Hand-over note, visit to a hair-tool distributor

The customer supplies drugstore chains and wants a mains hair straightener: two arms with heated plates, squeezed shut on a lock of hair. They expect 100,000 a year. Factory cost should stay under 9 euros, cord and plug included.

What users ask for:
- A lock spread 80 mm wide lies flat on the plates. The closed tool also winds curls.
- A lock 0.5 mm thicker at one edge or end is still gripped all over.
- Heat is set from 60 to 235 °C with the thumb of the holding hand. The plates are ready within 60 s.
- The arms open by themselves in any position, to at least 35 mm at the plates' front ends. Shutting them takes no more than 10 N at mid-handle.
- The plates line up sideways within 1 mm at the tip.
- The cord can turn endlessly at the tool without twisting up.
- Hair between the arms can't reach moving parts or wires where the arms join.

Limits: body 300 mm long without the cord's bend guard; 40 mm wide and 45 mm thick when shut; 220 g without the cord.

Abuse: a 100 N squeeze on the handle, 40 N prying the tips apart, and a 60 N pull on the cord.

Surroundings: bathrooms, in damp air but not in water. It may stay on at full heat for an hour. The grip may then be no more than 50 K above the room.

Supply: 220 to 240 V, 50 Hz, through the flat two-pin plug to CEE 7/16 (2.5 A), so there is no earth. The cord is round, 6.2 mm, with two 0.75 mm² cores. The tool has to pass EN 60335-2-23.

**Design reasoning**

**What the brief asks of the structure**

The loads are a 100 N squeeze, 40 N of prying at the tips and 60 N on the cord. I take mid-handle as 71 mm from the joint. With no earth, everything live needs two insulations or one reinforced one. An hour at 235 °C splits the tool into a hot front, a cool handle and a tail for the cord.

**Joining the arms**

A bent steel leaf between the arms would save the hinge. But a flat leaf is only about 1.5 times as stiff in twist as in bending, whatever its width or length. At the 10 Nmm per degree that suits the hand, 10 N on a plate's edge, 12.5 mm off centre, would roll the arm by about 8°. I choose a pivot.

It sits 41 mm from the tail's end, which leaves room behind it for the cord's joint. The tip is about 225 mm ahead, so the body is 266 mm long. Opening by 11.5° parts the plates' front ends by 212 x 0.20 = 42 mm.

The upper arm's discs run on greased cheeks of the lower arm, 19.5 mm apart over their outer faces. A brass barrel, 5.93 mm in 6 mm bores, passes through both. Its play alone could let the tips wander by over 1 mm, so a wave washer draws the discs onto the cheeks with 30 N.

**Opening by itself**

A torsion spring of 1.6 mm stainless wire has 3.3 turns at 10.4 mm mean diameter. Its rate is 193,000 x 1.6⁴ / (64 x 10.4 x 3.3), about 10 Nmm per degree. With 32° of preload it gives 320 Nmm open and about 435 Nmm shut. I estimate the hinge's drag at 40 Nmm. The upper arm's weight is at most about 110 Nmm, so the spring wins in any position. The open arm rests with its tongue on the tail.

A curved lip on the lower cover shuts the throat between the discs. The wires cross the hinge behind a flange on the spring's holder.

**Plates that follow the hair**

Fixed plates would touch only the thick side of an uneven lock. Each plate therefore rides on a carrier over two silicone tubes, 4 mm across and 5 mm long. It can sink 0.8 mm before four stilts land on the shell's ribs. The tubes stand on the centre line, so the plate also rocks sideways. I estimate that it starts to sink at 2 N and is down at 11 N.

The plates are 90 x 25 mm. Milling one from solid would waste most of the bar, and the cost aim rules it out. An extrusion gives the heater's bed and the feet for clip and carrier in one section, and the same plate serves both arms.

**Heat, and keeping it in front**

A self-limiting heater stone fades as it nears its own fixed temperature, which suits a 60 to 235 °C range badly. I use alumina heaters with a tungsten track, 70 x 15 x 1.3 mm, 160 ohm cold and 280 ohm hot. Driven on every second mains cycle, they draw 230² / 160 / 2 = 165 W each when cold and 94 W when hot. Plate and heater hold about 17 J/K, so 210 K takes 3.6 kJ, or roughly 30 s before losses.

Polyimide film, four turns of 0.025 mm, is the second insulation between heater and plate. A steel clip presses the heater down and holds a thermistor and a 260 °C thermal fuse against it.

Carriers and the two arms' covers are PPS-GF40, because they lie beside the hot plate. The shells are PA6-GF30, and their ribs stay 3.2 mm below the carrier's floor at rest.

**Controls**

The switch and lamp sit on the lower arm's inner face, where the squeezing hand doesn't press. The thumbwheel's rim stands at least 1.3 mm out at the side, for the thumb. It turns 270°, with a tick for every 25 K. The mains leads pass it in their own sleeve, walled off by a rib 0.8 mm from the rim.

**A cord that turns without end**

Loose leads with a stop would twist and allow less than endless turning. So the cord ends in a rotor with a centre pin for live and a ring for neutral, both 6 mm across. Each runs in a silver-plated phosphor bronze fork.

The pull goes from a crimped ferrule into the rotor, and from the rotor's flange to a fork on the tail cover. The rotor's neck has 22 mm² of plastic round the ring, so 60 N gives 2.7 MPa. The lower shell's tail is one piece, which gives the rotor a bore without a seam.

**Making 100,000 a year**

Shells, covers, carriers and small plastic parts are injection moulded, with walls of mostly 1.3 to 1.8 mm, draft, and cored bosses. The hinge needs side cores and the tail's bore an end core. The rotor is moulded round the wired cord, and a soft TPE sleeve over that.

Plates are extruded, sawn, milled at the front edge, polished and anodised. Clips and contacts are stamped and formed, each from one strip thickness. The spring is coiled, the barrel turned from hexagon bar, and the cushions cut from tube.

Heaters, film, thermistors, fuses, switch, potentiometer, lamp, cord set and screws are bought. Ten identical 2.2 x 6.5 mm screws hold covers, board and tail.

**Order of assembly**

1. Build each plate module: heater in its film, clip, fuse and thermistor, wire separator, carrier.
2. Solder the controls and all leads to the loose board. Lay each module in its cover, press the mains sleeve behind its rib, and screw the board down.
3. Lay the cushions in the shells, then hook in the covers and screw them.
4. Stake the contacts, push the rotor in through the tail's end, and drop the tail cover behind its flange.
5. Lay in the spring on its holder, bring the arms together, and fit barrel, washers and screw. Snap on the caps.

**Check against the brief**

- Lock width: met; 89 mm of each plate is flat along its length. The backs are rounded for curls; how well they wind them is to be tested.
- Uneven lock: met in travel, 0.8 mm a plate; evenness of grip to be tested.
- 235 °C: missed. The wheel sets it, but I expect the faces to settle near 227 °C. One control serves both plates, so a 5 percent difference between heaters costs the cooler one another 7 K. They must be paired. The heaters must run 8 K hotter, at 243 °C; the fuse holds only 245 °C, so its seat or rating must be reworked too.
- Thumb setting: met for the wheel; the control circuit behind it is not drawn.
- Ready in 60 s: to be tested; I expect about 35 s.
- Opening: met, 42 mm. Closing force: met by calculation. It is 5 to 7 N, and (435 + 40 + 110) / 71 = 8.2 N with the arm's weight against the hand.
- Sideways alignment: to be tested; estimate 0.6 mm.
- Endless turning: met in travel, as the rotor has no stop. That it turns before the cord twists is to be tested.
- Hair at the joint: missed. The lip covers spring and wires in the throat, but behind the pivot, shutting the arms opens a gap of up to 8 mm between tongue and tail, which nothing covers. Whether fine hair catches there or in the 0.3 mm running gaps is to be tested. The tongue needs a soft skirt over 8 mm deep that still closes the gap when shut. It must hang outside the tail, where the swivel's bore leaves only about 2 mm of wall; how it passes the cord's collar has to be worked out.
- Size: met; 266 mm long, 34 mm wide over wheel and cap, just under 40 mm thick.
- Mass: met by calculation as drawn, about 186 g; hollow shells and thin plates serve it. That leaves 34 g for the skirt and the thicker rim and hinge, whose mass is still to be checked.
- Squeeze and prying: the margin is missed, and the brief's own loads are to be tested. I estimate just over 100 N at the upper shell's rim and about 45 N of prying at the hinge. A break could bare live wires, so rim and hinge must be thickened to bear 1.5 times the brief's loads, 150 and 60 N, at some cost in mass. Where they can grow has to be worked out: the covers' tabs fit closely inside the rim, and the caps close the hinge outside.
- Cord pull: low stress in the rotor; to be tested as an assembly.
- An hour at full heat, and grip temperature: to be tested; I expect about 33 K at the grip.
- Supply and plug: met. At 240 V the current is at most 2 x 240 / 160 / √2 = 2.1 A r.m.s., under the plug's 2.5 A, with 3 A in every second cycle while cold.
- EN 60335-2-23: to be tested. If the electronic switch fails shorted, the thermal fuse lags, and a plate could pass 280 °C and spoil its carrier. So a second electronic switch sits in series, with its own trip on both thermistors. I set it to cut the heaters at 255 °C, 12 K above the 243 °C they need, and to keep them off until the tool is unplugged. At 240 V a shorted switch gives each heater 240² / 280 = 206 W, which warms it and its plate by 206 / 17 = 12 K/s. In the thermistor's 2 s of lag that makes 24 K, so the heater could reach 279 °C. The film passes only about 5 W/K, so the plate trails it by some 30 K and should stay well below 280 °C; a test with a shorted switch has to prove it. The board is drawn with switch, potentiometer and lamp only, so the spacings of its control circuit are still to be settled. There are no water seals; damp is left to the double insulation and those spacings, which the standard's humidity test has to prove.
- Cost: not costed, so the 9 euros aren't shown; bought parts, moulding and assembly must be priced before release. Extruded plates, identical plate modules, one control for both plates and a single small screw size serve it.

The model that follows doesn't have the reworked fuse, the skirt or the thicker rim and hinge yet. All three hold up its release, and so does the control circuit with its second switch.

design.py (build123d, millimetres) builds the pieces and their assembly, and ends with product, the parts list, where each made piece names the folder of its shop programs. Part 1 of 2:

FILE: design.py
"""Mains hair straightener: two sprung arms, floating heated plates, thumbwheel control, swivel cord.

Each arm is drawn with its back downward, from the pivot: x toward the cord, z = 0 in the plate's face.
"""
import math
from functools import cache

from build123d import *


# Arms
OPEN = 11.5  # degrees at rest
WALL, RIB, DRAFT = 1.8, 1.2, 1
HALF, DEPTH = 16, 19  # half width; depth of the back at the pivot
TIP, TIP_DEPTH = -224, 14
BELT, SEAM, FACE = -7, -8, -2.5  # where the back starts to curve; shell's rim; cover's face
COVER_WALL, COVER_LEAN = 1.6, 0.7
NOSE_X, NOSE_LEAN = -218, 27  # the shell's slanted end, at the seam
NOSE_ROWS = [(0, HALF, FACE - SEAM, 6.1), (2.2, 15.4, 5, 5.8), (4, 13.6, 3.8, 4.8), (5, 11, 2.4, 3.3)]  # ahead of it, half width, above and below the seam
SHOULDER, TAIL, TAIL_R, SIDE_LEAN = -10, 41, 10.3, 0.025
BACK_ROWS = [(SHOULDER + (TIP - SHOULDER) * t, HALF, BELT, DEPTH - (DEPTH - TIP_DEPTH) * t * t, 1) for t in (1, 0.5, 0)]  # x, half width, belt, depth, fullness
TAIL_ROWS = [(16.5, 14.7, -4, 15.8, 0.3), (TAIL, TAIL_R, -1, TAIL_R, 0)]  # the tail's underside
TONGUE_ROWS = [(*row[:3], depth, full) for row, depth, full in zip(TAIL_ROWS, (16.9, 12.2), (0.5, 0.15))]  # and its top
TONGUE = [(12, SEAM), (36, -18.6), (36.5, -23)]  # the upper shell's rim behind the pivot
TONGUE_RIBS = (-4.5, 0, 4.5)
COVER_SCREWS = [(-116, 9), (-116, -9), (-20, 0)]
SCREW_SEAT, BOSS_TOP = -4.6, -6
SCREW_D, SCREW_L, PILOT, CLEAR, BOSS, HEAD_ROOM = 2.2, 6.5, 1.85, 2.4, 4.8, 4.6  # ST2.2 tapping screws
TAB_X = (-185, -150, -95, -36)  # tabs of the cover that centre it in the shell
HOOK_Z, NOTCH = -10.7, (2.4, 7)  # the nose hooks under the shell's lip, below its notch
LEAD_D, SENSE_D, MAINS_D, HARNESS_D = 1.2, 0.8, 1.3, 3.2  # wires, and the sleeves in which they pass the hinge
GRIP_X, HARNESS_Y, HARNESS_Z, HARNESS_R = -26, -6.1, -7.5, 6.5  # a slotted rib of each cover pinches the sleeves

# Hinge
DISC_R, GAP = 14.5, 0.3
CHEEK_Y, DISC_Y, WEB_Y, CAP_Y, CAP_T = 7.8, 9.8, 11.4, 15, 1.8  # faces from the middle outward
CHEEK_R, CHEEK_PLAY, FACE_LEAN = 10, 0.03, 0.011  # the wave washer draws the discs onto the greased cheeks
SHROUD_T, SHROUD_TOP = 1.3, 7.5  # the lower cover's lip shuts the throat between the discs
WAVE = (6.2, 10, 0.5)  # wave washer: bore, outside, working height
PIVOT_BORE, PIVOT_D, PIVOT_HEAD, PIVOT_L = 6, 5.93, (10, 1.8), 2 * WEB_Y + WAVE[2]  # hexagon head
PIVOT_TAP, PIVOT_DRILL, PIVOT_CHAMFER = 7, 9.5, 0.5
LEG_X, LEG_W, LEG_T, BARB, CATCH, PRY = 12, 5, 1, 0.5, DISC_Y - CAP_Y + 0.1, (5, 1)  # the cap's snap legs and the notch to pry it off
WIRE, COIL_R, COIL_PITCH, COIL_TURNS, SPRING_LEG, LEG_ANGLE = 1.6, 5.2, 1.7, 3, 20, 33
WRAP = 360 * COIL_TURNS + 180 - 2 * LEG_ANGLE - OPEN
PRELOAD = 32  # degrees, which gives about 6 N at mid-handle
SADDLE_TOP = -12.5  # the harness passes between the upper leg's saddle and the lower cover's lip
HUB_D, HUB_L, GUARD_D, GUARD_Y = 8.2, 2 * CHEEK_Y - 0.1, 19, (3.7, 4.5)  # the spring's holder

# Plate modules
PLATE_L, PLATE_W, PLATE_X = 90, 25, -167
PLATE_T, PLATE_EDGE, PLATE_R, PLATE_NOSE = 1.3, 2.6, 1.8, 1
FOOT_TOP, FOOT_Z, FOOT_IN, FOOT_OUT, WEB_IN = -4.9, -6.1, 7.4, 10.9, 8.6
FRONT, REAR = PLATE_X - PLATE_L / 2, PLATE_X + PLATE_L / 2
LIP_X, NOTCH_AT = FRONT - 3.5, (FRONT - 2.6, 0)
HEATER, HEATER_X, FILM, FILM_OVER, FILM_SEAL = (70, 15, 1.3), -169, 0.1, 6, 4
HEATER_BACK = -PLATE_T - HEATER[2] - 2 * FILM
FUSE, FUSE_X, BEAD, BEAD_X, SENSOR_Y = (11, 4, 2.6), -139.5, (6, 2, 1.6), -143, 1.75  # thermal fuse and thermistor in their sleeves, side by side
CLIP_X, CLIP_L, CLIP_W, CLIP_T, CLIP_R = -204, 54.5, 6, 0.25, 1.8
FINGER_X, FINGER_W, FINGER_L, FINGER_ANGLE, FINGER_LEAD, ROOT = (8, 52), 5, 4.2, 29, 1.5, 0.6  # the rear pair holds the tabs' roots down, so that each tab springs by itself
TAB_W, TAB_L, TAB_ANGLE, TAB_DIP, TAB_PRESS, TAB_FLARE = CLIP_W - 2 * SENSOR_Y, 4, 40, 3, 0.3, (20, 0.8)
TAB_FREE = 6  # degrees by which each tab dips further than it sits: it presses with 0.7 to 1 N
FLOOR_TOP, FLOOR_Z, CARRIER_HALF, FLOAT = -6.2, -7.5, 12.6, 0.8
GROWTH = 0.3  # room at each end for the hot plate, and again for its carrier
RAIL_X, RAIL_L, RAIL_Y = (-36, -4, 24), 8, WEB_IN + 1.3
CUSHION_X, CUSHION_D, CUSHION_BORE, CUSHION_T, CUSHION_PRESS = (-200, -134), 4, 2.5, 5, 0.3  # a plate starts to sink at 2 N and is down at 11 N
CUSHION_SEAT = FLOOR_Z + CUSHION_PRESS - CUSHION_T
CRADLE_TOP, STILT_Y = -10.7, 5  # the shell's ribs stay clear of the hot carrier, which lands on them with four stilts
SEPARATOR, LEAD_Y, LEAD_Z = (5, 14.4, 5.3), (-5.6, -3.6, -1.6, 1.6, 3.6, 5.6), -5

# Controls
BOARD_X, BOARD_L, BOARD_W, BOARD_T, BOARD_TOP = -71, 80, 24, 1.2, -11.8
BOARD_SCREWS = [(-103, 0), (-41, 0)]
PADS = {"live": (-69.3, 10), "neutral": (-81.7, 10),
        "upper in": (-33.5, 10), "upper out": (-33.5, -10), "upper sensor": (-33.5, -2.4), "upper return": (-33.5, -5),
        "lower in": (-108.5, 10), "lower out": (-108.5, -10), "lower sensor": (-108.5, -1.3), "lower return": (-108.5, 1.3)}
PAD_HOLE, SWITCH_HOLE = 1.1, 1.5
LED_X, LED_Z = -94.5, -7.4
SWITCH_X, SWITCH, LEVER, SWITCH_TRAVEL, SWITCH_PITCH = -76.5, (12.7, 6.6, 6.3), (3.9, 2.9, 3), 2.2, 4.7
KNOB, OVERTRAVEL = (9.6, 6.2), 0.5
WHEEL_AT, WHEEL_R, WHEEL_Z, WHEEL_T, WHEEL_RIBS, WHEEL_TURN = (-57, -6.8), 10.5, -7.8, 3.8, 44, 270
WHEEL_ROOF, WINDOW_L, ARCH_R, ARCH_CROWN, ARCH_FLARE = WHEEL_Z + WHEEL_T + 0.3, 14.4, 8.2, -11.6, 30  # its window, arched over the cover's edge
TICKS, TICK = 8, (3, 0.5, 0.25)  # one for every 25 K: length, width, depth
POT, SHAFT_D, SHAFT_FLAT, PEG_R, GROOVE_W, GROOVE_ARC = (11, 10, 2.2), 4, 3, 3.5, 2.4, WHEEL_TURN - 6
POT_PINS = [(-6.1, -2.5), (6.1, 0), (-6.1, 2.5)]
GUIDE_X, GUIDE_L, GUIDE_T, GUIDE_Y, GUIDE_Z = -51, 30, 1, 5, -8.8  # a rib walls the mains sleeve off from the thumbwheel and the board's boss
JAW_X, JAW_W, JAW_GAP = (-37, -57), 3, HARNESS_D - 0.3  # two jaws pinch the sleeve against that rib
MAINS_Y, MAINS_Z, MAINS_END = GUIDE_Y + (GUIDE_T + JAW_GAP) / 2, -6, -63  # where the sleeve lies, and ends

# Swivel
POCKET, COVER_GAP = [(15, 12.9), (24, 11.7), (30, 10.1), (36, 7.1)], 0.15  # the tail's opening under the tongue: x, half width
JOURNAL_D, JOURNAL_L, ROTOR_D, GATE_FLAT = 16, 2, 10, 0.25  # the rotor is pushed in through the tail's end, and runs there
FLANGE_D, FLANGE_X, NECK_D, FORK_T = 12, (31.7, 33.7), 8, 2  # the tail cover's fork drops in behind its flange
STUB_D, STUB_X, PLAY = 6, 25.5, 0.1  # the front journal, between the contacts; radial play of both
RING_D, RING_WALL, RING_L, RING_X, RING_HOLE_X = STUB_D, 0.5, 7, 27.2, 32.7
PIN_X, PIN_HEAD_L, PIN_NOSE, BARREL_D, BARREL_L = 16.8, 5, 1, 2.6, 3  # the pin's head is as thick as the ring; its nose parts the contacts
CONTACT_X, CONTACT_Z, CONTACT_W, CONTACT_T, CONTACT_R, CONTACT_BASE = (19.7, 29.3), -9.2, 3.6, 0.25, 0.6, 5.8
CONTACT_BENDS = [(98, 7.7), (-38, 1.9)]  # each leg leans in until it presses 0.6, and flares: angle, straight length
TAG_L, TAG_W, EYE_X, EYE_D, STUD_D, STUD_HEAD = 2.8, 2.4, -3.4, 1.1, 1.8, (3, 0.7)  # its solder tag, and the staked stud that holds it
TAIL_SCREWS, TAIL_BOSS, TAIL_SEAT, BULKHEAD_X = [(STUB_X, 7.5), (STUB_X, -7.5)], 2.5, 4.1, 15.6
CORD_D, CORE_D, COPPER_D, CORE_Z, CORD_X, CORE_SLEEVE_D = 6.2, 2.1, 1.2, 1.1, 38.5, 2.7
FERRULE, FERRULE_X = (5.8, 7.2, 3), CORD_X + 0.6  # as crimped: bore, outside, length
COLLAR_D, COLLAR_END, SLEEVE_D, SLEEVE_L = 12.4, 52, (11.4, 8.8), 26
SPIGOT_END = COLLAR_END - 1
KNEE_X, KNEE_R, KNEE, SWIVEL_POSE = 54.5, 10, 38, -45
LOOP_AT, LOOP_R, LOOP_T = (75, 1.8), 5.3, 3
DIMPLE_AT, DIMPLE_D, DIMPLE_DEPTH = 1.5, 1.5, 1  # past the knee, on both sides

UP, DOWN = (Align.CENTER, Align.CENTER, Align.MIN), (Align.CENTER, Align.CENTER, Align.MAX)
FLIP = Rot(180, 0, 0)
OPENED = Rot(0, OPEN, 0) * FLIP


def post(places, d, z0, z1, taper=DRAFT, mode=Mode.ADD):
    """Drafted bosses or holes, d across at z0."""
    with BuildSketch(Plane.XY.offset(z0)) as round_:
        with Locations(*places):
            Circle(d / 2)
    extrude(round_.sketch, z1 - z0, taper=taper, mode=mode)


def pad(places, length, width, z0, z1, taper=0, mode=Mode.ADD):
    """Ribs, pads or windows, length by width at z0."""
    with BuildSketch(Plane.XY.offset(z0)) as oblong:
        with Locations(*places):
            Rectangle(length, width)
    extrude(oblong.sketch, z1 - z0, taper=taper, mode=mode)


def across(outline, half=40):
    """A side outline (x, z) drawn out to both sides."""
    return Solid.extrude(Face(Wire.make_polygon([(x, -half, z) for x, z in outline])), (0, 2 * half, 0))


def along(outline, x0, x1):
    """A section (y, z) drawn out along x."""
    return Solid.extrude(Face(Wire.make_polygon([(x0, y, z) for y, z in outline])), (x1 - x0, 0, 0))


def both(half_outline):
    return half_outline + [(-y, z) for y, z in reversed(half_outline)]


def drum(r, y0, y1):
    """A cylinder about the pivot."""
    return Solid.make_cylinder(r, y1 - y0, Plane((0, y0, 0), z_dir=(0, 1, 0)))


def turned(outline):
    """A body about the swivel's axis, from its (x, r) outline."""
    return Solid.revolve(Face(Wire.make_polygon([(x, r, 0) for x, r in outline])), 360, Axis.X)


def between(x0, x1):
    return across([(x0, -99), (x1, -99), (x1, 99), (x0, 99)])


def nose_at(z, ahead=0):
    return NOSE_X - ahead + (z - SEAM) * math.tan(math.radians(NOSE_LEAN)), z


def trough(plane, half, belt, depth, full, top, lean, corner=0):
    """A section of an arm: a rounded back, from round (full = 0) to squarish (1), under sides that lean out."""
    drop, side = depth + belt, 0.63 + 0.37 * full
    with BuildSketch(plane) as section:
        with BuildLine():
            Bezier(*both([(half, belt), (half - 0.025 * side * drop, belt - side * drop), ((0.5 + 0.3 * full) * half, belt - (1.6 - side / 2) * drop)]))
            Polyline((half, belt), (half + lean, top), (-half - lean, top), (-half, belt))
        make_face()
        if corner:
            fillet(section.vertices().group_by(Axis.Y)[-1], corner)
    return section.sketch


def slices(rows, wall=0, top=14):
    return [Pos(x, 0, 0) * trough(Plane.YZ, half - wall, belt, depth - wall, full, top, SIDE_LEAN * (top - belt)) for x, half, belt, depth, full in rows]


@cache
def hull(wall=0, tilt=0):
    """An arm's back and tail, wall inside its skin. The upper arm's tail is tilted, to lie flush when open."""
    sections = slices(BACK_ROWS, wall) + [Rot(0, tilt, 0) * section for section in slices(TONGUE_ROWS if tilt else TAIL_ROWS, wall)]
    with BuildPart() as body:
        loft(sections[2:])
        loft(sections[:3])
    return body.part


def lower_body():
    """The lower arm's back, and its tail in the round."""
    undersides, tops = (slices(BACK_ROWS[-1:] + rows, top=0) for rows in (TAIL_ROWS, TONGUE_ROWS))
    sections = [underside + FLIP * top for underside, top in zip(undersides, tops)]
    with BuildPart() as body:
        loft(sections)
        fillet(body.faces().sort_by(Axis.X)[-1].edges(), 1.5)
        loft(slices(BACK_ROWS, top=0))
    return body.part


def landing(x, under=0):
    """A point (x, z) of the slope on which the open tongue lands."""
    start, end = ((OPENED * Pos(a, 0, b)).position for a, b in TONGUE[:2])
    return x, start.Z + (x - start.X) * (end.Z - start.Z) / (end.X - start.X) - under


def over(rim):
    """All that lies beyond a shell's rim."""
    return across([(-260, -TIP_DEPTH - 1), nose_at(-TIP_DEPTH - 1), nose_at(SEAM), *rim, (120, rim[-1][1]), (120, 60), (-260, 60)])


COIL_L = COIL_PITCH * WRAP / 360
COIL = Pos(0, COIL_L / 2, 0) * Rot(0, 90 - LEG_ANGLE, 0) * Rot(90, 0, 0) * Edge.make_helix(COIL_PITCH, COIL_L, COIL_R)
LOWER_LEG = Plane(Rot(0, -LEG_ANGLE, 0) * Plane((0, COIL_L / 2, -COIL_R), x_dir=(0, 1, 0), z_dir=(-1, 0, 0)).location)
UPPER_LEG = Plane(OPENED * LOWER_LEG.location)


@cache
def shell_fittings():
    """What stands inside both shells."""
    with BuildPart() as fittings:
        seats = [(x, 0) for x in CUSHION_X]  # crossed ribs cradle the cushions and stop the carrier's stilts
        pad(seats, RIB, 2 * HALF, CRADLE_TOP, -DEPTH, -0.6)
        pad(seats, 9, RIB, CRADLE_TOP, -DEPTH, -0.6)
        post(seats, CUSHION_D + 0.1, CUSHION_SEAT, 0, -3, Mode.SUBTRACT)
        pad([(-13, COIL_L / 2)], WALL, 6, SADDLE_TOP, -DEPTH, -DRAFT)  # saddle for the spring's leg
        with Locations(LOWER_LEG.location * Pos(0, WIRE / 2, 0)):
            Box(WIRE + 0.6, 20, 25, align=(Align.CENTER, Align.MAX, Align.MIN), mode=Mode.SUBTRACT)
        post(COVER_SCREWS, BOSS, BOSS_TOP, -DEPTH, -DRAFT)
        post(COVER_SCREWS, PILOT, BOSS_TOP, -14.8, 0.6, Mode.SUBTRACT)
        lip = [(0, HOOK_Z + 0.2), (0.5, HOOK_Z), (2.2, HOOK_Z), (2.2, -DEPTH), (4, -DEPTH), (3.8, HOOK_Z + 1.6), (0, HOOK_Z + 1.6)]
        add(Pos(LIP_X, 0, 0.1) * across(lip, 2.5))
        add(hull(WALL / 2), mode=Mode.INTERSECT)
    return fittings.part


def hook_channel():
    return along(both([(3, -12.8), (3, HOOK_Z)]), -260, LIP_X + 2.2)


def stub_bearing():
    return turned([(STUB_X - 1.5, 0), (STUB_X - 1.5, STUB_D / 2 + PLAY), (STUB_X + 1.5, STUB_D / 2 + PLAY), (STUB_X + 1.5, 0)])


def tail_bore():
    return turned([(FLANGE_X[1], 0), (FLANGE_X[1], JOURNAL_D / 2 + 0.03), (TAIL, JOURNAL_D / 2 + PLAY), (TAIL + 1, JOURNAL_D / 2 + PLAY), (TAIL + 1, 0)])


def pocket(outline, gap=0):
    """A shaft down into the tail, with draft, from half of its outline (x, y)."""
    with BuildPart() as shaft:
        with BuildSketch(Plane.XY.offset(12)):
            Polygon(*[(x, -y) for x, y in outline], *reversed(outline), align=None)
            if gap:
                offset(amount=-gap, kind=Kind.INTERSECTION)
        extrude(amount=-32, taper=0.5)
    return shaft.part


def lower_room(wall=WALL):
    return hull(wall) & pocket([(-260, 20), (POCKET[0][0], 20), *POCKET])


def hub(r):
    """A drum about the pivot that runs on downward, with draft."""
    with BuildPart() as body:
        with BuildSketch(Plane.XZ):
            with BuildLine():
                flank = Polyline((-r, 0), (-r - 0.4, -DEPTH), (r + 0.4, -DEPTH), (r, 0))
                ThreePointArc(flank @ 1, (0, r), flank @ 0)
            make_face()
        extrude(amount=40, both=True)
    return body.part


@cache
def make_lower_shell(staked=True):
    outer = DISC_Y - CHEEK_PLAY
    with BuildPart() as inside:
        add(hub(CHEEK_R))
        add(along([(y + side * FACE_LEAN * z, z) for y, side, z in ((CHEEK_Y, 1, -DEPTH), (outer, -1, -DEPTH), (outer, -1, DEPTH), (CHEEK_Y, 1, DEPTH))], -20, 20), mode=Mode.INTERSECT)
        mirror(about=Plane.XZ)
        wall_top = landing(BULKHEAD_X - RIB / 2, 2 * COVER_GAP + COVER_WALL)[1]
        pad([(BULKHEAD_X, 0)], RIB, 2 * HALF, wall_top, -DEPTH, -0.5)  # it walls the live contacts off from the hinge, and grips their leads
        pad([(BULKHEAD_X, HARNESS_Y)], 3, HARNESS_D - 0.3, CONTACT_Z - HARNESS_D / 2, wall_top, -DRAFT, Mode.SUBTRACT)
        pad([(STUB_X, 0)], RIB, 4, 0, -DEPTH, -0.5)
        post(TAIL_SCREWS, BOSS, TAIL_BOSS, -DEPTH, -DRAFT)
        pad([(STUB_X, y + math.copysign(4, y)) for _, y in TAIL_SCREWS], RIB, 4.5, TAIL_BOSS, -DEPTH, -0.5)
        studs, stud_top = [(x, 0) for x in CONTACT_X], CONTACT_Z + CONTACT_T
        pad(studs, STUD_D + 0.2, CONTACT_BASE, CONTACT_Z, -DEPTH, -0.6)
        add(hull(WALL / 2), mode=Mode.INTERSECT)
        if staked:
            post(studs, STUD_D, CONTACT_Z, stud_top, 0)
            post(studs, STUD_HEAD[0], stud_top, stud_top + STUD_HEAD[1], 0)
        else:
            post(studs, STUD_D, CONTACT_Z, stud_top + STUD_HEAD[1] * (STUD_HEAD[0] / STUD_D) ** 2, 0)
    with BuildPart() as shell:
        add(lower_body())
        add(lower_room(), mode=Mode.SUBTRACT)
        add(over([(0, SEAM), landing(0), landing(TAIL + 5)]), mode=Mode.SUBTRACT)
        add([drum(DISC_R + GAP, -20, 20), hook_channel()], mode=Mode.SUBTRACT)
        add([shell_fittings(), inside.part])
        add(drum(PIVOT_BORE / 2, -20, 20), mode=Mode.SUBTRACT)
        post(TAIL_SCREWS, PILOT, TAIL_BOSS, -9.5, 0.6, Mode.SUBTRACT)
        add([stub_bearing(), tail_bore()], mode=Mode.SUBTRACT)
    return shell.part


def outboard(z0):
    """What lies outside the drafted inner face of the upper shell's disc."""
    return along([(DISC_Y + FACE_LEAN * z0, z0), (60, z0), (60, 20), (DISC_Y + FACE_LEAN * 20, 20)], -DISC_R - 0.5, DISC_R + 0.5)


@cache
def cap_seat():
    """A disc's pocket, the collar that keys the barrel's head, its bore, two windows, and the recess and pry notch for its cap."""
    with BuildPart() as seat:
        with BuildSketch(Plane.XZ.offset(-WEB_Y)):
            Circle(DISC_R - WALL)
        extrude(amount=-6, taper=-DRAFT)
        with BuildSketch(Plane.XZ.offset(-WEB_Y)):
            RegularPolygon(PIVOT_HEAD[0] / 2 + 0.1 + RIB, 6, major_radius=False)
            RegularPolygon(PIVOT_HEAD[0] / 2 + 0.1, 6, major_radius=False, mode=Mode.SUBTRACT)
        extrude(amount=-PIVOT_HEAD[1], mode=Mode.SUBTRACT)
        add([drum(DISC_R + GAP, CAP_Y, 60), drum(PIVOT_BORE / 2, DISC_Y - 1, CAP_Y)])
        pad([(side * (LEG_X - 0.9), WEB_Y - 1) for side in (-1, 1)], 2, 3, -LEG_W / 2 - 0.1, LEG_W / 2 + 0.1)
        pad([(0, CAP_Y)], PRY[0], 2 * PRY[1], DISC_R - 3, DISC_R + GAP)
    return seat.part

@cache
def make_upper_shell():
    with BuildPart() as disc:
        add(across([(-DISC_R, SEAM), (-DISC_R - 0.2, -DEPTH), (DISC_R + 0.2, -DEPTH), (DISC_R, SEAM)]))
        add(hull(WALL / 2, OPEN) - over(TONGUE), mode=Mode.INTERSECT)
        with BuildSketch(Plane.XZ.offset(-CAP_Y)):
            Circle(DISC_R - 0.1)
        extrude(amount=6, taper=-DRAFT)
        add(outboard(-DEPTH), mode=Mode.INTERSECT)
    with BuildPart() as ribs:  # they stiffen the tongue
        pad([(23, y) for y in TONGUE_RIBS], 26, RIB, SEAM, -DEPTH - 2, -0.6)
        add(hull(WALL / 2, OPEN) - over(TONGUE), mode=Mode.INTERSECT)
    with BuildPart() as shell:
        add(hull(0, OPEN))
        add(hull(WALL, OPEN), mode=Mode.SUBTRACT)
        add([over(TONGUE), hook_channel()], mode=Mode.SUBTRACT)
        add([shell_fittings(), ribs.part, disc.part, disc.part.mirror(Plane.XZ)])
        add([cap_seat(), cap_seat().mirror(Plane.XZ)], mode=Mode.SUBTRACT)
    return shell.part


def under_landing(depth):
    return across([(0, -40), (60, -40), landing(60, depth), landing(0, depth)])

@cache
def make_tail_cover():
    """A lid sunk in the tail, under the tongue. Its fork takes the cord's pull from the rotor's flange to the pocket's rear wall."""
    slot, fork_x = NECK_D / 2 + PLAY, FLANGE_X[1] + PLAY + FORK_T / 2
    with BuildPart() as fork:
        pad([(fork_x, 0)], FORK_T, 2 * HALF, 10, -DEPTH, 0.5)
        add(along(both([(slot + 0.6, -7.8), (8, -4.5), (8, 10)]), 0, TAIL), mode=Mode.INTERSECT)
        add([turned([(0, 0), (0, slot), (TAIL, slot), (TAIL, 0)]), along(both([(slot + 0.1, -DEPTH / 2), (slot, 0)]), 0, TAIL)], mode=Mode.SUBTRACT)
    with BuildPart() as cover:
        add(under_landing(0) - under_landing(COVER_GAP + COVER_WALL))
        add(fork.part)
        pad([(STUB_X, 0)], RIB, 9.4, 0, DEPTH, -0.5)
        post(TAIL_SCREWS, HEAD_ROOM + 2.4, TAIL_BOSS, DEPTH, -DRAFT)
        add(pocket(POCKET, COVER_GAP) & under_landing(COVER_GAP), mode=Mode.INTERSECT)
        post(TAIL_SCREWS, HEAD_ROOM, TAIL_SEAT, DEPTH, -DRAFT, Mode.SUBTRACT)
        post(TAIL_SCREWS, CLEAR, TAIL_BOSS, TAIL_SEAT, 0, Mode.SUBTRACT)
        add(stub_bearing(), mode=Mode.SUBTRACT)
    return cover.part


@cache
def cover_room():
    inner = both([(HALF - COVER_WALL + 0.2, -DEPTH), (HALF - COVER_WALL - 0.15, SEAM + 2.2), (CARRIER_HALF, FACE - COVER_WALL)])
    return along(inner, -240, 0) & across([nose_at(-DEPTH), nose_at(-TIP_DEPTH + 1), nose_at(0, 2), (0, 0), (0, -DEPTH)])


@cache
def make_upper_cover():
    slant = math.cos(math.radians(NOSE_LEAN))
    sections = [trough(Plane(Pos(NOSE_X - ahead, 0, SEAM) * Rot(0, NOSE_LEAN, 0) * Plane.YZ.location), half, 0, below / slant, 1, above / slant, -COVER_LEAN, 0.4 * above) for ahead, half, above, below in NOSE_ROWS]
    with BuildPart() as cover:
        loft(sections)
        extrude(sections[0], -NOSE_X - 5, dir=(1, 0, 0))
        add(across([nose_at(-DEPTH), nose_at(SEAM), (0, SEAM), (0, -DEPTH)]), mode=Mode.SUBTRACT)
        add([cover_room(), drum(DISC_R + GAP, -20, 20)], mode=Mode.SUBTRACT)
        pad([(FRONT - 3.4, side * 8) for side in (-1, 1)], 3, 1.5, FLOOR_TOP, FACE - 1, -DRAFT)  # stops for the carrier
        pad([(REAR + 2, 0)], 3, 1.5, FLOOR_TOP, FACE - 1, -DRAFT)
        pad([(PLATE_X - RIB / 2, 0)], PLATE_L + RIB + 0.4 + 4 * GROWTH, 2 * CARRIER_HALF + 0.5, FLOOR_TOP, 0, 0, Mode.SUBTRACT)
        pad([NOTCH_AT], *NOTCH, HOOK_Z, 0, -DRAFT, Mode.SUBTRACT)
        toe = FRONT - 1.8
        add(across([(toe, HOOK_Z - 1.5), (toe, HOOK_Z - 0.2), (toe - 0.5, HOOK_Z), (toe - 2, HOOK_Z), (toe - 2.15, FACE - 1), nose_at(FACE - 1, 2), nose_at(HOOK_Z - 1.5, 1)], 1.5))
        post(COVER_SCREWS, HEAD_ROOM + 2.2, BOSS_TOP, FACE - 1, -DRAFT)
        post(COVER_SCREWS, HEAD_ROOM, SCREW_SEAT, 0, -DRAFT, Mode.SUBTRACT)
        post(COVER_SCREWS, CLEAR + 0.2, BOSS_TOP, 0, 0, Mode.SUBTRACT)
        for x in TAB_X:
            tab = along([(12.95, SEAM - 1.2), (13.7, SEAM - 1.2), (14.05, SEAM), (15, SEAM), (14.6, SEAM + 3.8), (12.9, SEAM + 3.8)], x - 1, x + 1)
            add([tab, tab.mirror(Plane.XZ)])
        pad([(GRIP_X, 0)], RIB, 19, HARNESS_Z - 1.6 * HARNESS_D, FACE - 1, -0.6)
        pad([(GRIP_X, side * HARNESS_Y) for side in (-1, 1)], 3, HARNESS_D - 0.3, HARNESS_Z + HARNESS_D / 2, -DEPTH, -0.6, Mode.SUBTRACT)
    return cover.part


def wheel_slot():
    with BuildPart() as slot:
        post([WHEEL_AT], 2 * WHEEL_R + 0.8, WHEEL_ROOF, SEAM - 5, 0)
        pad([(WHEEL_AT[0], -HALF)], WINDOW_L, 2.4, WHEEL_ROOF, SEAM - 5)
    return slot.part


@cache
def make_lower_cover():
    with BuildPart() as shroud:
        add(hub(DISC_R))
        pad([(-DISC_R - 0.5, 0)], 2, 2 * HALF, FACE - COVER_WALL, FACE)
        add(hub(DISC_R - SHROUD_T), mode=Mode.SUBTRACT)
        add(along(both([(DISC_Y - 0.2, FACE - COVER_WALL), (DISC_Y - 0.35, SHROUD_TOP)]), -20, 0), mode=Mode.INTERSECT)
    with BuildPart() as cover:
        add([make_upper_cover(), shroud.part])
        add(wheel_slot(), mode=Mode.SUBTRACT)
        post([(WHEEL_AT[0], ARCH_CROWN - ARCH_R)], 2 * ARCH_R, WHEEL_ROOF, 0, -ARCH_FLARE, Mode.SUBTRACT)
        pad([(SWITCH_X, 0)], KNOB[0] + SWITCH_TRAVEL + 2 * OVERTRAVEL, KNOB[1] + 0.5, FACE - COVER_WALL, 0, 0, Mode.SUBTRACT)
        post([(LED_X, 0)], 3.2, FACE - COVER_WALL, 0, 0, Mode.SUBTRACT)
        post(BOARD_SCREWS, BOSS, BOARD_TOP, FACE - 1, -DRAFT)
        post(BOARD_SCREWS, PILOT, BOARD_TOP, FACE - COVER_WALL, 0.6, Mode.SUBTRACT)
        post([WHEEL_AT, (WHEEL_AT[0], WHEEL_AT[1] + PEG_R)], 2, WHEEL_Z + 2, FACE - 1, 0)  # the wheel's pivot and stop
        pad([(GUIDE_X, GUIDE_Y)], GUIDE_L, GUIDE_T, GUIDE_Z, FACE - 1, -0.6)
        pad([(x, MAINS_Y + (JAW_GAP + JAW_W) / 2) for x in JAW_X], GUIDE_T, JAW_W, GUIDE_Z, FACE - 1, -0.6)
    return cover.part


@cache
def make_hinge_cap():
    """Face up; a bevelled bezel round a sunk centre. The barbs' 45 degree backs draw it down, and let go when it is pried."""
    with BuildPart() as cap:
        with BuildSketch(Plane.XZ):
            Polygon((0, 0.3), (8, 0.3), (8.5, 0), (DISC_R, 0), (DISC_R - 0.05, 0.8), (DISC_R - 1.2, CAP_T), (12, CAP_T), (11.7, CAP_T - 0.3), (0, CAP_T - 0.3), align=None)
        revolve(axis=Axis.Z)
        leg = Pos(LEG_X, 0, CATCH) * across([(-LEG_T - 0.1, -CATCH), (-LEG_T, -1.8), (-0.1, -1.8), (BARB, -BARB - 0.2), (BARB, -BARB), (0, 0), (0, -CATCH)], LEG_W / 2)
        add([leg, leg.mirror(Plane.YZ)])
    return cap.part


@cache
def make_pivot_barrel():
    with BuildPart() as barrel:
        with BuildSketch():
            RegularPolygon(PIVOT_HEAD[0] / 2, 6, major_radius=False)
        extrude(amount=-PIVOT_HEAD[1])
        Cylinder(PIVOT_D / 2, PIVOT_L, align=UP)
        chamfer(barrel.edges().group_by(Axis.Z)[-1], PIVOT_CHAMFER)
        post([(0, 0)], 2.5, PIVOT_L, PIVOT_L - PIVOT_DRILL, 0, Mode.SUBTRACT)
        post([(0, 0)], 3, PIVOT_L, PIVOT_L - PIVOT_TAP, 0, Mode.SUBTRACT)  # M3
    return barrel.part


@cache
def make_opening_spring():
    with BuildPart() as spring:
        with BuildSketch(LOWER_LEG):
            Circle(WIRE / 2)
        sweep(path=COIL, is_frenet=True)
        with BuildSketch(LOWER_LEG, UPPER_LEG):
            Circle(WIRE / 2)
        extrude(amount=SPRING_LEG)
    return spring.part


@cache
def make_spring_holder():
    """Its hub carries the coil and keeps the cheeks apart; its flange keeps the harness off the spring."""
    with BuildPart() as holder:
        post([(0, 0)], GUARD_D, *GUARD_Y, 0)
        post([(0, 0)], HUB_D, GUARD_Y[0], -HUB_L / 2, 0.5)
        post([(0, 0)], HUB_D, GUARD_Y[1], HUB_L / 2, 0.5)
        for end in (-HUB_L / 2, HUB_L / 2):
            post([(0, 0)], PIVOT_BORE + 0.1, 0, end, -0.5, Mode.SUBTRACT)
    return holder.part


def plate_section():
    with BuildSketch(Plane.YZ) as section:
        Polygon(*both([(HEATER[1] / 2 + 0.3, -PLATE_T), (HEATER[1] / 2 + 0.3, -PLATE_EDGE), (WEB_IN, -PLATE_EDGE), (WEB_IN, FOOT_TOP), (FOOT_IN, FOOT_TOP), (FOOT_IN, FOOT_Z), (FOOT_OUT, FOOT_Z),
                       (FOOT_OUT, FOOT_TOP), (WEB_IN + 1.2, FOOT_TOP), (WEB_IN + 1.2, -PLATE_EDGE), (PLATE_W / 2, -PLATE_EDGE), (PLATE_W / 2, 0)]), align=None)
        fillet(section.vertices().group_by(Axis.Y)[-1], PLATE_R)
        fillet(section.vertices().group_by(Axis.Y)[0], 0.4)
    return section.sketch


@cache
def make_plate():
    with BuildPart() as plate:
        extrude(plate_section(), PLATE_L / 2, both=True)
        with BuildSketch(Plane.XZ):
            with Locations((PLATE_NOSE - PLATE_L / 2, -PLATE_NOSE)):
                Rectangle(2 * PLATE_NOSE, 2 * PLATE_NOSE, align=(Align.MAX, Align.MIN))
                Circle(PLATE_NOSE, mode=Mode.SUBTRACT)
        extrude(amount=PLATE_W, both=True, mode=Mode.SUBTRACT)
    return plate.part


@cache
def make_carrier():
    """From the plate's middle. The plate slides in from the rear under six hooks, and two barbs latch behind it."""
    end, inner, top = PLATE_L / 2 + GROWTH, FOOT_OUT + 0.15, -PLATE_EDGE - 0.2
    with BuildPart() as carrier:
        add(along(both([(CARRIER_HALF, FLOOR_Z), (CARRIER_HALF - 0.1, top), (inner + 0.1, top), (inner, FOOT_TOP + 0.1), (inner, FLOOR_TOP)]), -end - 0.6, end))
        pad([(-end - 0.6, 0)], 1.2, 2 * CARRIER_HALF, FLOOR_Z, -1.2, 0.6)
        pad([(-end - 2.2, side * 8) for side in (-1, 1)] + [(end + 1, 0)], 2.4, 6, FLOOR_Z, FLOOR_TOP)
        pad([(-end + 3.5, 0)], 8.8, RIB, FLOOR_TOP, -2, 0.6)  # end stop for heater and clip
        hooks = [(x, side) for x in RAIL_X for side in (-1, 1)]
        pad([(x, side * (RAIL_Y + 1)) for x, side in hooks], RAIL_L, 2, FOOT_TOP + 0.1, top)
        pad([(x, side * (inner - 1.2)) for x, side in hooks], RAIL_L + 1, 2.4, FLOOR_Z, FOOT_TOP + 0.1, 0, Mode.SUBTRACT)
        pad([(end - 6, side * y) for y in (6.9, inner - 0.6) for side in (-1, 1)], 12, 1.2, FLOOR_Z, FLOOR_TOP + 0.5, 0, Mode.SUBTRACT)
        barb = across([(end, FLOOR_Z), (end + 1.6, FLOOR_Z), (end + 1.6, FLOOR_TOP - 0.1), (end + 0.4, FLOOR_TOP + 0.6), (end, FLOOR_TOP + 0.6)], 1.2)
        add([Pos(0, side * 8.7, 0) * barb for side in (-1, 1)])
        pad([(x - PLATE_X, side * STILT_Y) for x in CUSHION_X for side in (-1, 1)], 3, RIB, CRADLE_TOP + FLOAT, FLOOR_Z, -DRAFT)
    return carrier.part


def tab_bends(sensor):
    """A tab of the clip climbs over the sensor's end, dips to press near its middle, and ends in a lip."""
    angle, knee = math.radians(TAB_ANGLE), sensor[2] - TAB_PRESS + TAB_L * math.sin(math.radians(TAB_DIP))
    rise = (knee - (2 * CLIP_R + CLIP_T) * (1 - math.cos(angle))) / math.sin(angle)
    return [(TAB_ANGLE, rise), (-TAB_ANGLE - TAB_DIP, TAB_L), TAB_FLARE]


TABS = [(-SENSOR_Y, tab_bends(FUSE)), (SENSOR_Y, tab_bends(BEAD))]


def strip(plane, bends, width, thickness=CLIP_T, radius=CLIP_R):
    """A leg of sheet that starts level at the plane's origin: (angle, straight length) in turn."""
    with BuildPart() as leg:
        with BuildSketch(plane):
            with BuildLine():
                at, way = (0, thickness / 2), (1, 0)
                for angle, length in bends:
                    arc = JernArc(at, way, radius + thickness / 2, angle)
                    at, way = PolarLine(arc @ 1, length, direction=arc % 1) @ 1, arc % 1
            trace(line_width=thickness)
        extrude(amount=width / 2, both=True)
    return leg.part


@cache
def make_heater_clip():
    """It slides in over a shim that spares the wrap and is drawn out; its bevelled fingers ride under the plate's feet. Fuse and thermistor then go under its tabs, which are lifted by their lips."""
    with BuildPart() as clip:
        pad([(CLIP_L / 2, 0)], CLIP_L, CLIP_W, 0, CLIP_T)
        for x in FINGER_X:
            finger = strip(Plane.YZ.shift_origin((0, CLIP_W / 2 + ROOT, 0)).offset(x), [(FINGER_ANGLE, FINGER_L)], FINGER_W)
            finger = finger.chamfer(FINGER_LEAD, None, finger.faces().sort_by(Axis.Y)[-1].edges().sort_by(SortBy.LENGTH)[:2])
            add([finger, finger.mirror(Plane.XZ)])
            pad([(x, 0)], FINGER_W, CLIP_W + 2 * ROOT, 0, CLIP_T)
        for y, bends in TABS:
            pad([(CLIP_L, y)], 2 * ROOT, TAB_W, 0, CLIP_T)
            add(strip(Plane.XZ.shift_origin((CLIP_L + ROOT, 0, 0)).offset(-y), bends, TAB_W))
    return clip.part


@cache
def make_cushion():
    with BuildPart() as cushion:
        Cylinder(CUSHION_D / 2, CUSHION_T, align=UP)
        Hole(CUSHION_BORE / 2)
    return cushion.part


@cache
def make_separator():
    """Its ramped slots lead the six wires away from the plate; its tongue enters the wrap between the heater's two, and stops the heater."""
    length, _, height = SEPARATOR
    tongue = REAR - length - HEATER_X - HEATER[0] / 2 - 0.3
    with BuildPart() as separator:
        Box(*SEPARATOR, align=DOWN)
        slot = across([(-length / 2, -0.3), (length / 2, -2), (length / 2, -height), (-length / 2, -height)], LEAD_D / 2 - 0.05)
        add([Pos(0, y, 0) * slot for y in LEAD_Y], mode=Mode.SUBTRACT)
        pad([(-(length + tongue) / 2, 0)], tongue, 2, -FILM, -FILM - HEATER[2])
    return separator.part


@cache
def make_board():
    with BuildPart() as board:
        with BuildSketch():
            with Locations((BOARD_X, 0)):
                Rectangle(BOARD_L, BOARD_W)
            for places, d in ((BOARD_SCREWS, CLEAR), (PADS.values(), PAD_HOLE), ([(SWITCH_X + k * SWITCH_PITCH, 0) for k in (-1, 0, 1)], SWITCH_HOLE), ([(LED_X + k * 1.27, 0) for k in (-1, 1)], 0.9)):
                with Locations(*places):
                    Circle(d / 2, mode=Mode.SUBTRACT)
        extrude(amount=BOARD_T)
    return board.part


@cache
def make_switch_cap():
    with BuildPart() as cap:
        pad([(0, 0)], KNOB[0] + 2 * (SWITCH_TRAVEL + OVERTRAVEL + 0.3), KNOB[1] + 2.4, 0, 1)
        pad([(0, 0)], *KNOB, 1, LEVER[2] + 1, DRAFT)
        fillet(cap.edges().group_by(Axis.Z)[-1], 0.5)
        pad([(0, 0)], LEVER[0] + 0.2, LEVER[1] + 0.2, 0, LEVER[2], 0, Mode.SUBTRACT)
    return cap.part


def d_shape(play):
    with BuildSketch() as shape:
        Circle(SHAFT_D / 2 - play)
        with Locations((SHAFT_FLAT - play, 0)):
            Rectangle(SHAFT_D, SHAFT_D, mode=Mode.SUBTRACT)
    return shape.sketch


@cache
def make_thumbwheel():
    """A ribbed rim, and a scale that is read in the window's arch; the cover's peg runs in the arc groove and ends the turn."""
    with BuildPart() as wheel:
        post([(0, 0)], 2 * WHEEL_R, 0, WHEEL_T)
        post([Rot(0, 0, (k + 0.5) * 360 / WHEEL_RIBS) * Pos(WHEEL_R + 0.1, 0) for k in range(WHEEL_RIBS)], 0.9, 0, WHEEL_T, -DRAFT, Mode.SUBTRACT)
        ticks = [Rot(0, 0, WHEEL_TURN * (k / (TICKS - 1) - 0.5) - 90) * Pos(WHEEL_R - 1.2 - TICK[0] / 2, 0) for k in range(TICKS)]
        pad(ticks, *TICK[:2], WHEEL_T - TICK[2], WHEEL_T, 0, Mode.SUBTRACT)
        with BuildSketch():  # cored from below
            Circle(WHEEL_R - 2)
            Circle(PEG_R + GROOVE_W, mode=Mode.SUBTRACT)
        extrude(amount=WHEEL_T - 1.8, mode=Mode.SUBTRACT)
        with BuildSketch(Plane.XY.offset(1.7)):
            with BuildLine(mode=Mode.PRIVATE) as arc:
                CenterArc((0, 0), PEG_R, 90 - GROOVE_ARC / 2, GROOVE_ARC)
            SlotArc(arc.line.edge(), GROOVE_W)
            Circle(1.2)
        extrude(amount=WHEEL_T, mode=Mode.SUBTRACT)
        extrude(d_shape(0.06), BOARD_TOP - WHEEL_Z)
    return wheel.part


@cache
def make_slip_ring():
    """The neutral core lies in its bore, and is soldered through the hole."""
    with BuildPart() as ring:
        Cylinder(RING_D / 2, RING_L, align=UP)
        Hole(RING_D / 2 - RING_WALL)
        with Locations((0, 0, RING_HOLE_X - RING_X)):
            Cylinder(COPPER_D / 2, RING_D, rotation=(0, -90, 0), align=UP, mode=Mode.SUBTRACT)
    return ring.part

@cache
def make_centre_pin():
    """The live core is crimped in its barrel."""
    with BuildPart() as pin:
        Cylinder(RING_D / 2, PIN_HEAD_L, align=UP)
        fillet(pin.edges().sort_by(Axis.Z)[0], PIN_NOSE)
        post([(0, 0)], BARREL_D, PIN_HEAD_L, PIN_HEAD_L + BARREL_L, 0)
        post([(0, 0)], COPPER_D, PIN_HEAD_L, PIN_HEAD_L + BARREL_L, 0, Mode.SUBTRACT)
    return pin.part


RING_PLACE, PIN_PLACE, FERRULE_PLACE = (Location((x, 0, 0), (0, 90, 0)) for x in (RING_X, PIN_X, FERRULE_X))
BARREL_END, RING_END = PIN_X + PIN_HEAD_L + BARREL_L, RING_X + RING_L + 0.5
LIVE_RUN = Vector(CORD_X - BARREL_END, 0, -CORE_Z)


def strand(d, start, run):
    return Solid.extrude(Face(Wire.make_circle(d / 2, Plane(start, z_dir=(1, 0, 0)))), run)


def make_core_sleeve():
    """PTFE tube on the live core: it keeps the melt off the core's PVC, and insulates it again inside the ring."""
    run = LIVE_RUN * ((RING_END - BARREL_END) / LIVE_RUN.X)
    return strand(CORE_SLEEVE_D, (BARREL_END, 0, 0), run) - strand(CORE_D, (BARREL_END, 0, 0), run)


@cache
def wired_cord():
    """The cord with its ferrule, sleeve, ring and pin, as it is laid in the rotor's mould."""
    return make_cord() + [make_core_sleeve(), FERRULE_PLACE * make_ring(*FERRULE), RING_PLACE * make_slip_ring(), PIN_PLACE * make_centre_pin()]

@cache
def make_rotor():
    """Moulded round the wired cord: it seals both joints, and takes the cord's pull at the ferrule."""
    steps = [(PIN_X + PIN_HEAD_L, STUB_D), (FLANGE_X[0], FLANGE_D), (FLANGE_X[1], NECK_D), (FLANGE_X[1] + FORK_T + 2 * PLAY, ROTOR_D), (TAIL - JOURNAL_L, JOURNAL_D),
             (TAIL, ROTOR_D), (TAIL + 3, ROTOR_D - 1.6), (SPIGOT_END - 2, ROTOR_D), (SPIGOT_END, 0)]  # x, and the diameter from there on
    with BuildPart() as rotor:
        add(turned([(steps[0][0], 0), *[(x, d / 2) for (x0, d), (x1, _) in zip(steps, steps[1:]) for x in (x0, x1)], steps[-1]]))
        pad([(TAIL, 0)], 4 * JOURNAL_L, JOURNAL_D, JOURNAL_D / 2 - GATE_FLAT, JOURNAL_D, 0, Mode.SUBTRACT)  # it keeps the gate's scar off the bore
        add(wired_cord(), mode=Mode.SUBTRACT)
    return rotor.part


@cache
def make_contact():
    """A fork, greased: each leg presses on the pin or ring with about 1.3 N. The lead is hooked in the tag, which doesn't flex."""
    with BuildPart() as contact:
        with BuildSketch():
            Rectangle(CONTACT_W, CONTACT_BASE)
            with Locations((-CONTACT_W / 2, 0)):
                Rectangle(2 * TAG_L, TAG_W)
            Circle(STUD_D / 2 + 0.1, mode=Mode.SUBTRACT)
            with Locations((EYE_X, 0)):
                Circle(EYE_D / 2, mode=Mode.SUBTRACT)
        extrude(amount=CONTACT_T)
        leg = strip(Plane.YZ.shift_origin((0, CONTACT_BASE / 2, 0)), CONTACT_BENDS, CONTACT_W, CONTACT_T, CONTACT_R)
        add([leg, leg.mirror(Plane.XZ)])
    return contact.part


KNEE_END = Vector(KNEE_X + KNEE_R * math.sin(math.radians(KNEE)), 0, KNEE_R * (math.cos(math.radians(KNEE)) - 1))
CORD_WAY = Vector(math.cos(math.radians(KNEE)), 0, -math.sin(math.radians(KNEE)))
CORD_END = KNEE_END + CORD_WAY * (SLEEVE_L + 1)


def elbow(x0, d, end_d, length):
    """Straight from x0, round the knee, and on for length."""
    with BuildPart() as tube:
        with BuildSketch(Plane.YZ.offset(KNEE_X)) as ring:
            Circle(d / 2)
        revolve(axis=Axis((KNEE_X, 0, -KNEE_R), (0, 1, 0)), revolution_arc=KNEE)
        extrude(ring.sketch, x0 - KNEE_X)
        with BuildSketch(Plane(KNEE_END, x_dir=(0, 1, 0), z_dir=CORD_WAY)):
            Circle(d / 2)
        extrude(amount=length, taper=math.degrees(math.atan((d - end_d) / 2 / length)))
    return tube.part


@cache
def make_cord():
    """Its end, stripped: the live core runs through the ring to the pin."""
    in_bore = RING_D / 2 - RING_WALL - COPPER_D / 2 - 0.02
    with BuildPart() as cord:
        add(elbow(CORD_X, CORD_D, CORD_D, SLEEVE_L + 1))
        add(FERRULE_PLACE * make_ring(*FERRULE), mode=Mode.SUBTRACT)
        for start, run in (((BARREL_END, 0, 0), LIVE_RUN), ((RING_END, 0, in_bore), (CORD_X - RING_END, 0, CORE_Z - in_bore))):
            add([strand(CORE_D, start, run), strand(COPPER_D, start, (-BARREL_L, 0, 0))])
    return cord.part


@cache
def cord_end():
    """The wired cord in its rotor, round which the sleeve is moulded."""
    return make_rotor() + wired_cord()


@cache
def make_cord_sleeve():
    with BuildPart() as sleeve:
        with BuildSketch(Plane.XZ):
            with Locations(LOOP_AT):
                Circle(LOOP_R)
            Polygon((58, 3), (71.5, -7), (78.7, -2), (74.5, 7.05), (58, 4.8), align=None)
            with Locations((73.2, 1.7)):
                SlotOverall(11, 5.4, rotation=3, mode=Mode.SUBTRACT)
        extrude(amount=LOOP_T / 2, both=True)
        add(elbow(COLLAR_END, *SLEEVE_D, SLEEVE_L))
        add(turned([(TAIL + GAP, 0), (TAIL + GAP, COLLAR_D / 2), (COLLAR_END - 0.5, COLLAR_D / 2), (COLLAR_END, SLEEVE_D[0] / 2), (COLLAR_END, 0)]))
        add(cord_end(), mode=Mode.SUBTRACT)
        dimple = Pos(KNEE_END + CORD_WAY * DIMPLE_AT) * drum(DIMPLE_D / 2, SLEEVE_D[0] / 2 - DIMPLE_DEPTH, SLEEVE_D[0])
        add([dimple, dimple.mirror(Plane.XZ)], mode=Mode.SUBTRACT)
    return sleeve.part


# Bought parts
def make_block(size, corner):
    with BuildPart() as block:
        Box(*size, align=DOWN)
        fillet(block.edges().filter_by(Axis.X), corner)
    return block.part


def make_heater_wrap():
    """The second insulation between the heater's track and the plate: a pouch, sealed at the front, that reaches past the leads' joints."""
    length, width = HEATER[0] + FILM_OVER, HEATER[1] + 2 * FILM
    with BuildPart() as wrap:
        add(Pos(-FILM / 2, 0, 0) * make_block((length + FILM, width, HEATER[2] + 2 * FILM), 2 * FILM))
        add(Pos(0, 0, -FILM) * make_block((length, *HEATER[1:]), FILM), mode=Mode.SUBTRACT)
        pad([(-(length + FILM_SEAL) / 2 - FILM, 0)], FILM_SEAL, width - 4 * FILM, 0, -2 * FILM)
    return wrap.part


def make_screw(d, length, head_d, head_h):
    with BuildPart() as screw:
        Cylinder(head_d / 2, head_h, align=UP)
        fillet(screw.edges().sort_by(Axis.Z)[-1], head_h / 2)
        Cylinder(d / 2, length, align=DOWN)
        chamfer(screw.edges().sort_by(Axis.Z)[0], 0.35)
        for size in ((d, 0.5), (0.5, d)):
            pad([(0, 0)], *size, head_h - 1, head_h, 0, Mode.SUBTRACT)
    return screw.part


def make_ring(bore, outside, height):
    with BuildPart() as ring:
        Cylinder(outside / 2, height, align=UP)
        Hole(bore / 2)
    return ring.part


def make_led():
    with BuildPart() as led:
        Cylinder(1.5, 3.66, align=UP)
        Cylinder(1.9, 1, align=UP)
        with Locations((0, 0, 3.66)):
            Sphere(1.5)
        pad([(-1.27, 0), (1.27, 0)], 0.5, 0.5, 0, BOARD_TOP - BOARD_T - 1 - LED_Z)
    return led.part


def make_switch_body():
    with BuildPart() as body:
        Box(*SWITCH, align=UP)
        pad([(0, 0)], LEVER[0] + SWITCH_TRAVEL + 0.2, LEVER[1] + 0.2, SWITCH[2] - 1, SWITCH[2], 0, Mode.SUBTRACT)
        pad([(k * SWITCH_PITCH, 0) for k in (-1, 0, 1)], 0.6, 1.2, 0, -3.5)
    return body.part


def make_switch_lever():
    with BuildPart() as lever:
        pad([(SWITCH_TRAVEL / 2, 0)], *LEVER[:2], SWITCH[2] - 0.95, SWITCH[2] + LEVER[2])
    return lever.part


def make_pot_body():
    with BuildPart() as body:
        Box(*POT, align=UP)
        Hole(3.5)
        pad(POT_PINS, 1.2, 1, 0, 0.3)
    return body.part


def make_pot_rotor():
    with BuildPart() as rotor:
        post([(0, 0)], 6.9, 0.1, POT[2], 0)
        extrude(d_shape(0), POT[2], mode=Mode.SUBTRACT)
    return rotor.part


def make_plug():
    """Flat plug to CEE 7/16, its face on z = 0 and its pins down, without their sleeves, simplified."""
    with BuildPart() as plug:
        for z, width, flat, thick in ((0, 35.3, 26.1, 13.7), (19, 35.3, 26.1, 13.7), (34, 17, 11, 10)):
            with BuildSketch(Plane.XY.offset(z)) as outline:
                Polygon(*both([(flat / 2, -thick / 2), (width / 2 + 0.4, 0), (flat / 2, thick / 2)]), align=None)
                fillet(outline.vertices(), 2)
        loft(ruled=True)
        post([(0, 0)], 9.6, 34, 52, 2)
        post([(-9.3, 0), (9.3, 0)], 4, 0, -19, 0)
        fillet(plug.edges().group_by(Axis.Z)[0], 1.4)
    return plug.part


if __name__ == "__main__":
    lower = Pos(0, 0, DEPTH)
    upper = lower * OPENED
    arms = (lower, upper)
    pivot = upper * Location((0, WEB_Y, 0), (90, 0, 0))
    swivel = lower * Rot(SWIVEL_POSE, 0, 0)
    wheel = lower * Pos(*WHEEL_AT)
    switch = lower * Pos(SWITCH_X, 0, BOARD_TOP)
    plug = Location((205, -75, 6.85), (90, -90, 0))
    screw, heater = make_screw(SCREW_D, SCREW_L, 4.2, 1.8), make_block(HEATER, FILM)

    assembly = Compound(children=[
        lower * make_lower_shell(),  # Lower shell-1
        upper * make_upper_shell(),  # Upper shell-1
        lower * make_lower_cover(),  # Lower cover-1
        upper * make_upper_cover(),  # Upper cover-1
        lower * make_tail_cover(),  # Tail cover-1
        *[upper * Location((0, side * CAP_Y, 0), (-side * 90, 0, 0)) * make_hinge_cap() for side in (1, -1)],  # Hinge cap
        pivot * make_pivot_barrel(),  # Pivot barrel-1
        pivot * Pos(0, 0, 2 * WEB_Y) * make_ring(*WAVE),  # Wave washer-1
        pivot * Pos(0, 0, PIVOT_L) * make_ring(3.2, 9, 0.8),  # Pivot washer-1
        pivot * Pos(0, 0, PIVOT_L + 0.8) * make_screw(3, 6, 5.6, 2.4),  # Pivot screw-1
        lower * make_opening_spring(),  # Opening spring-1
        lower * Rot(90, 0, 0) * make_spring_holder(),  # Spring holder-1
        *[arm * Pos(PLATE_X, 0, 0) * make_plate() for arm in arms],  # Plate
        *[arm * Pos(PLATE_X, 0, 0) * make_carrier() for arm in arms],  # Carrier
        *[arm * Pos(HEATER_X, 0, -PLATE_T - FILM) * heater for arm in arms],  # Heater
        *[arm * Pos(HEATER_X + FILM_OVER / 2, 0, -PLATE_T) * make_heater_wrap() for arm in arms],  # Heater wrap
        *[arm * Pos(CLIP_X, 0, HEATER_BACK) * FLIP * make_heater_clip() for arm in arms],  # Heater clip
        *[arm * Pos(REAR - SEPARATOR[0] / 2, 0, -PLATE_T) * make_separator() for arm in arms],  # Wire separator
        *[arm * Pos(x, 0, CUSHION_SEAT) * make_cushion() for arm in arms for x in CUSHION_X],  # Cushion
        *[arm * Pos(FUSE_X, SENSOR_Y, HEATER_BACK) * make_block(FUSE, 1) for arm in arms],  # Thermal fuse
        *[arm * Pos(BEAD_X, -SENSOR_Y, HEATER_BACK) * make_block(BEAD, 0.6) for arm in arms],  # Thermistor
        lower * Pos(0, 0, BOARD_TOP - BOARD_T) * make_board(),  # Circuit board-1
        switch * make_switch_body(),  # Switch body-1
        switch * make_switch_lever(),  # Switch lever-1
        switch * Pos(SWITCH_TRAVEL / 2, 0, SWITCH[2] + 0.1) * make_switch_cap(),  # Switch cap-1
        wheel * Pos(0, 0, BOARD_TOP) * make_pot_body(),  # Potentiometer body-1
        wheel * Pos(0, 0, BOARD_TOP) * make_pot_rotor(),  # Potentiometer rotor-1
        wheel * Pos(0, 0, WHEEL_Z) * make_thumbwheel(),  # Thumbwheel-1
        lower * Pos(LED_X, 0, LED_Z) * make_led(),  # LED-1
        *[arm * Pos(x, y, SCREW_SEAT) * screw for arm in arms for x, y in COVER_SCREWS],  # Cover screw
        *[lower * Pos(x, y, BOARD_TOP - BOARD_T) * FLIP * screw for x, y in BOARD_SCREWS],  # Board screw
        *[lower * Pos(x, y, TAIL_SEAT) * screw for x, y in TAIL_SCREWS],  # Tail screw
        *[lower * Pos(x, 0, CONTACT_Z) * Rot(0, 0, 180) * make_contact() for x in CONTACT_X],  # Swivel contact
        swivel * make_rotor(),  # Swivel rotor-1
        swivel * RING_PLACE * make_slip_ring(),  # Slip ring-1
        swivel * PIN_PLACE * make_centre_pin(),  # Centre pin-1
        swivel * make_cord(),  # Cord-1
        swivel * make_core_sleeve(),  # Core sleeve-1
        swivel * FERRULE_PLACE * make_ring(*FERRULE),  # Cord ferrule-1
        swivel * make_cord_sleeve(),  # Cord sleeve-1
        plug * make_plug(),  # Mains plug-1
    ])

    def at(frame, *point):
        return list((frame * Pos(*point)).position)

    def way(frame, *vector):
        return list(Vector(at(frame, *vector)) - frame.position)

    def on(body, frame, *points):
        return [(body, Vector(at(frame, *point))) for point in points]

    def wire(finish, stops, d=LEAD_D):
        ways = [(stops[min(k + 1, len(stops) - 1)][1] - stops[max(k - 1, 0)][1]).normalized() for k in range(len(stops))]
        return {"d": d, "finish": finish, "through": [[body, list(point), list(heading)] for (body, point), heading in zip(stops, ways)]}
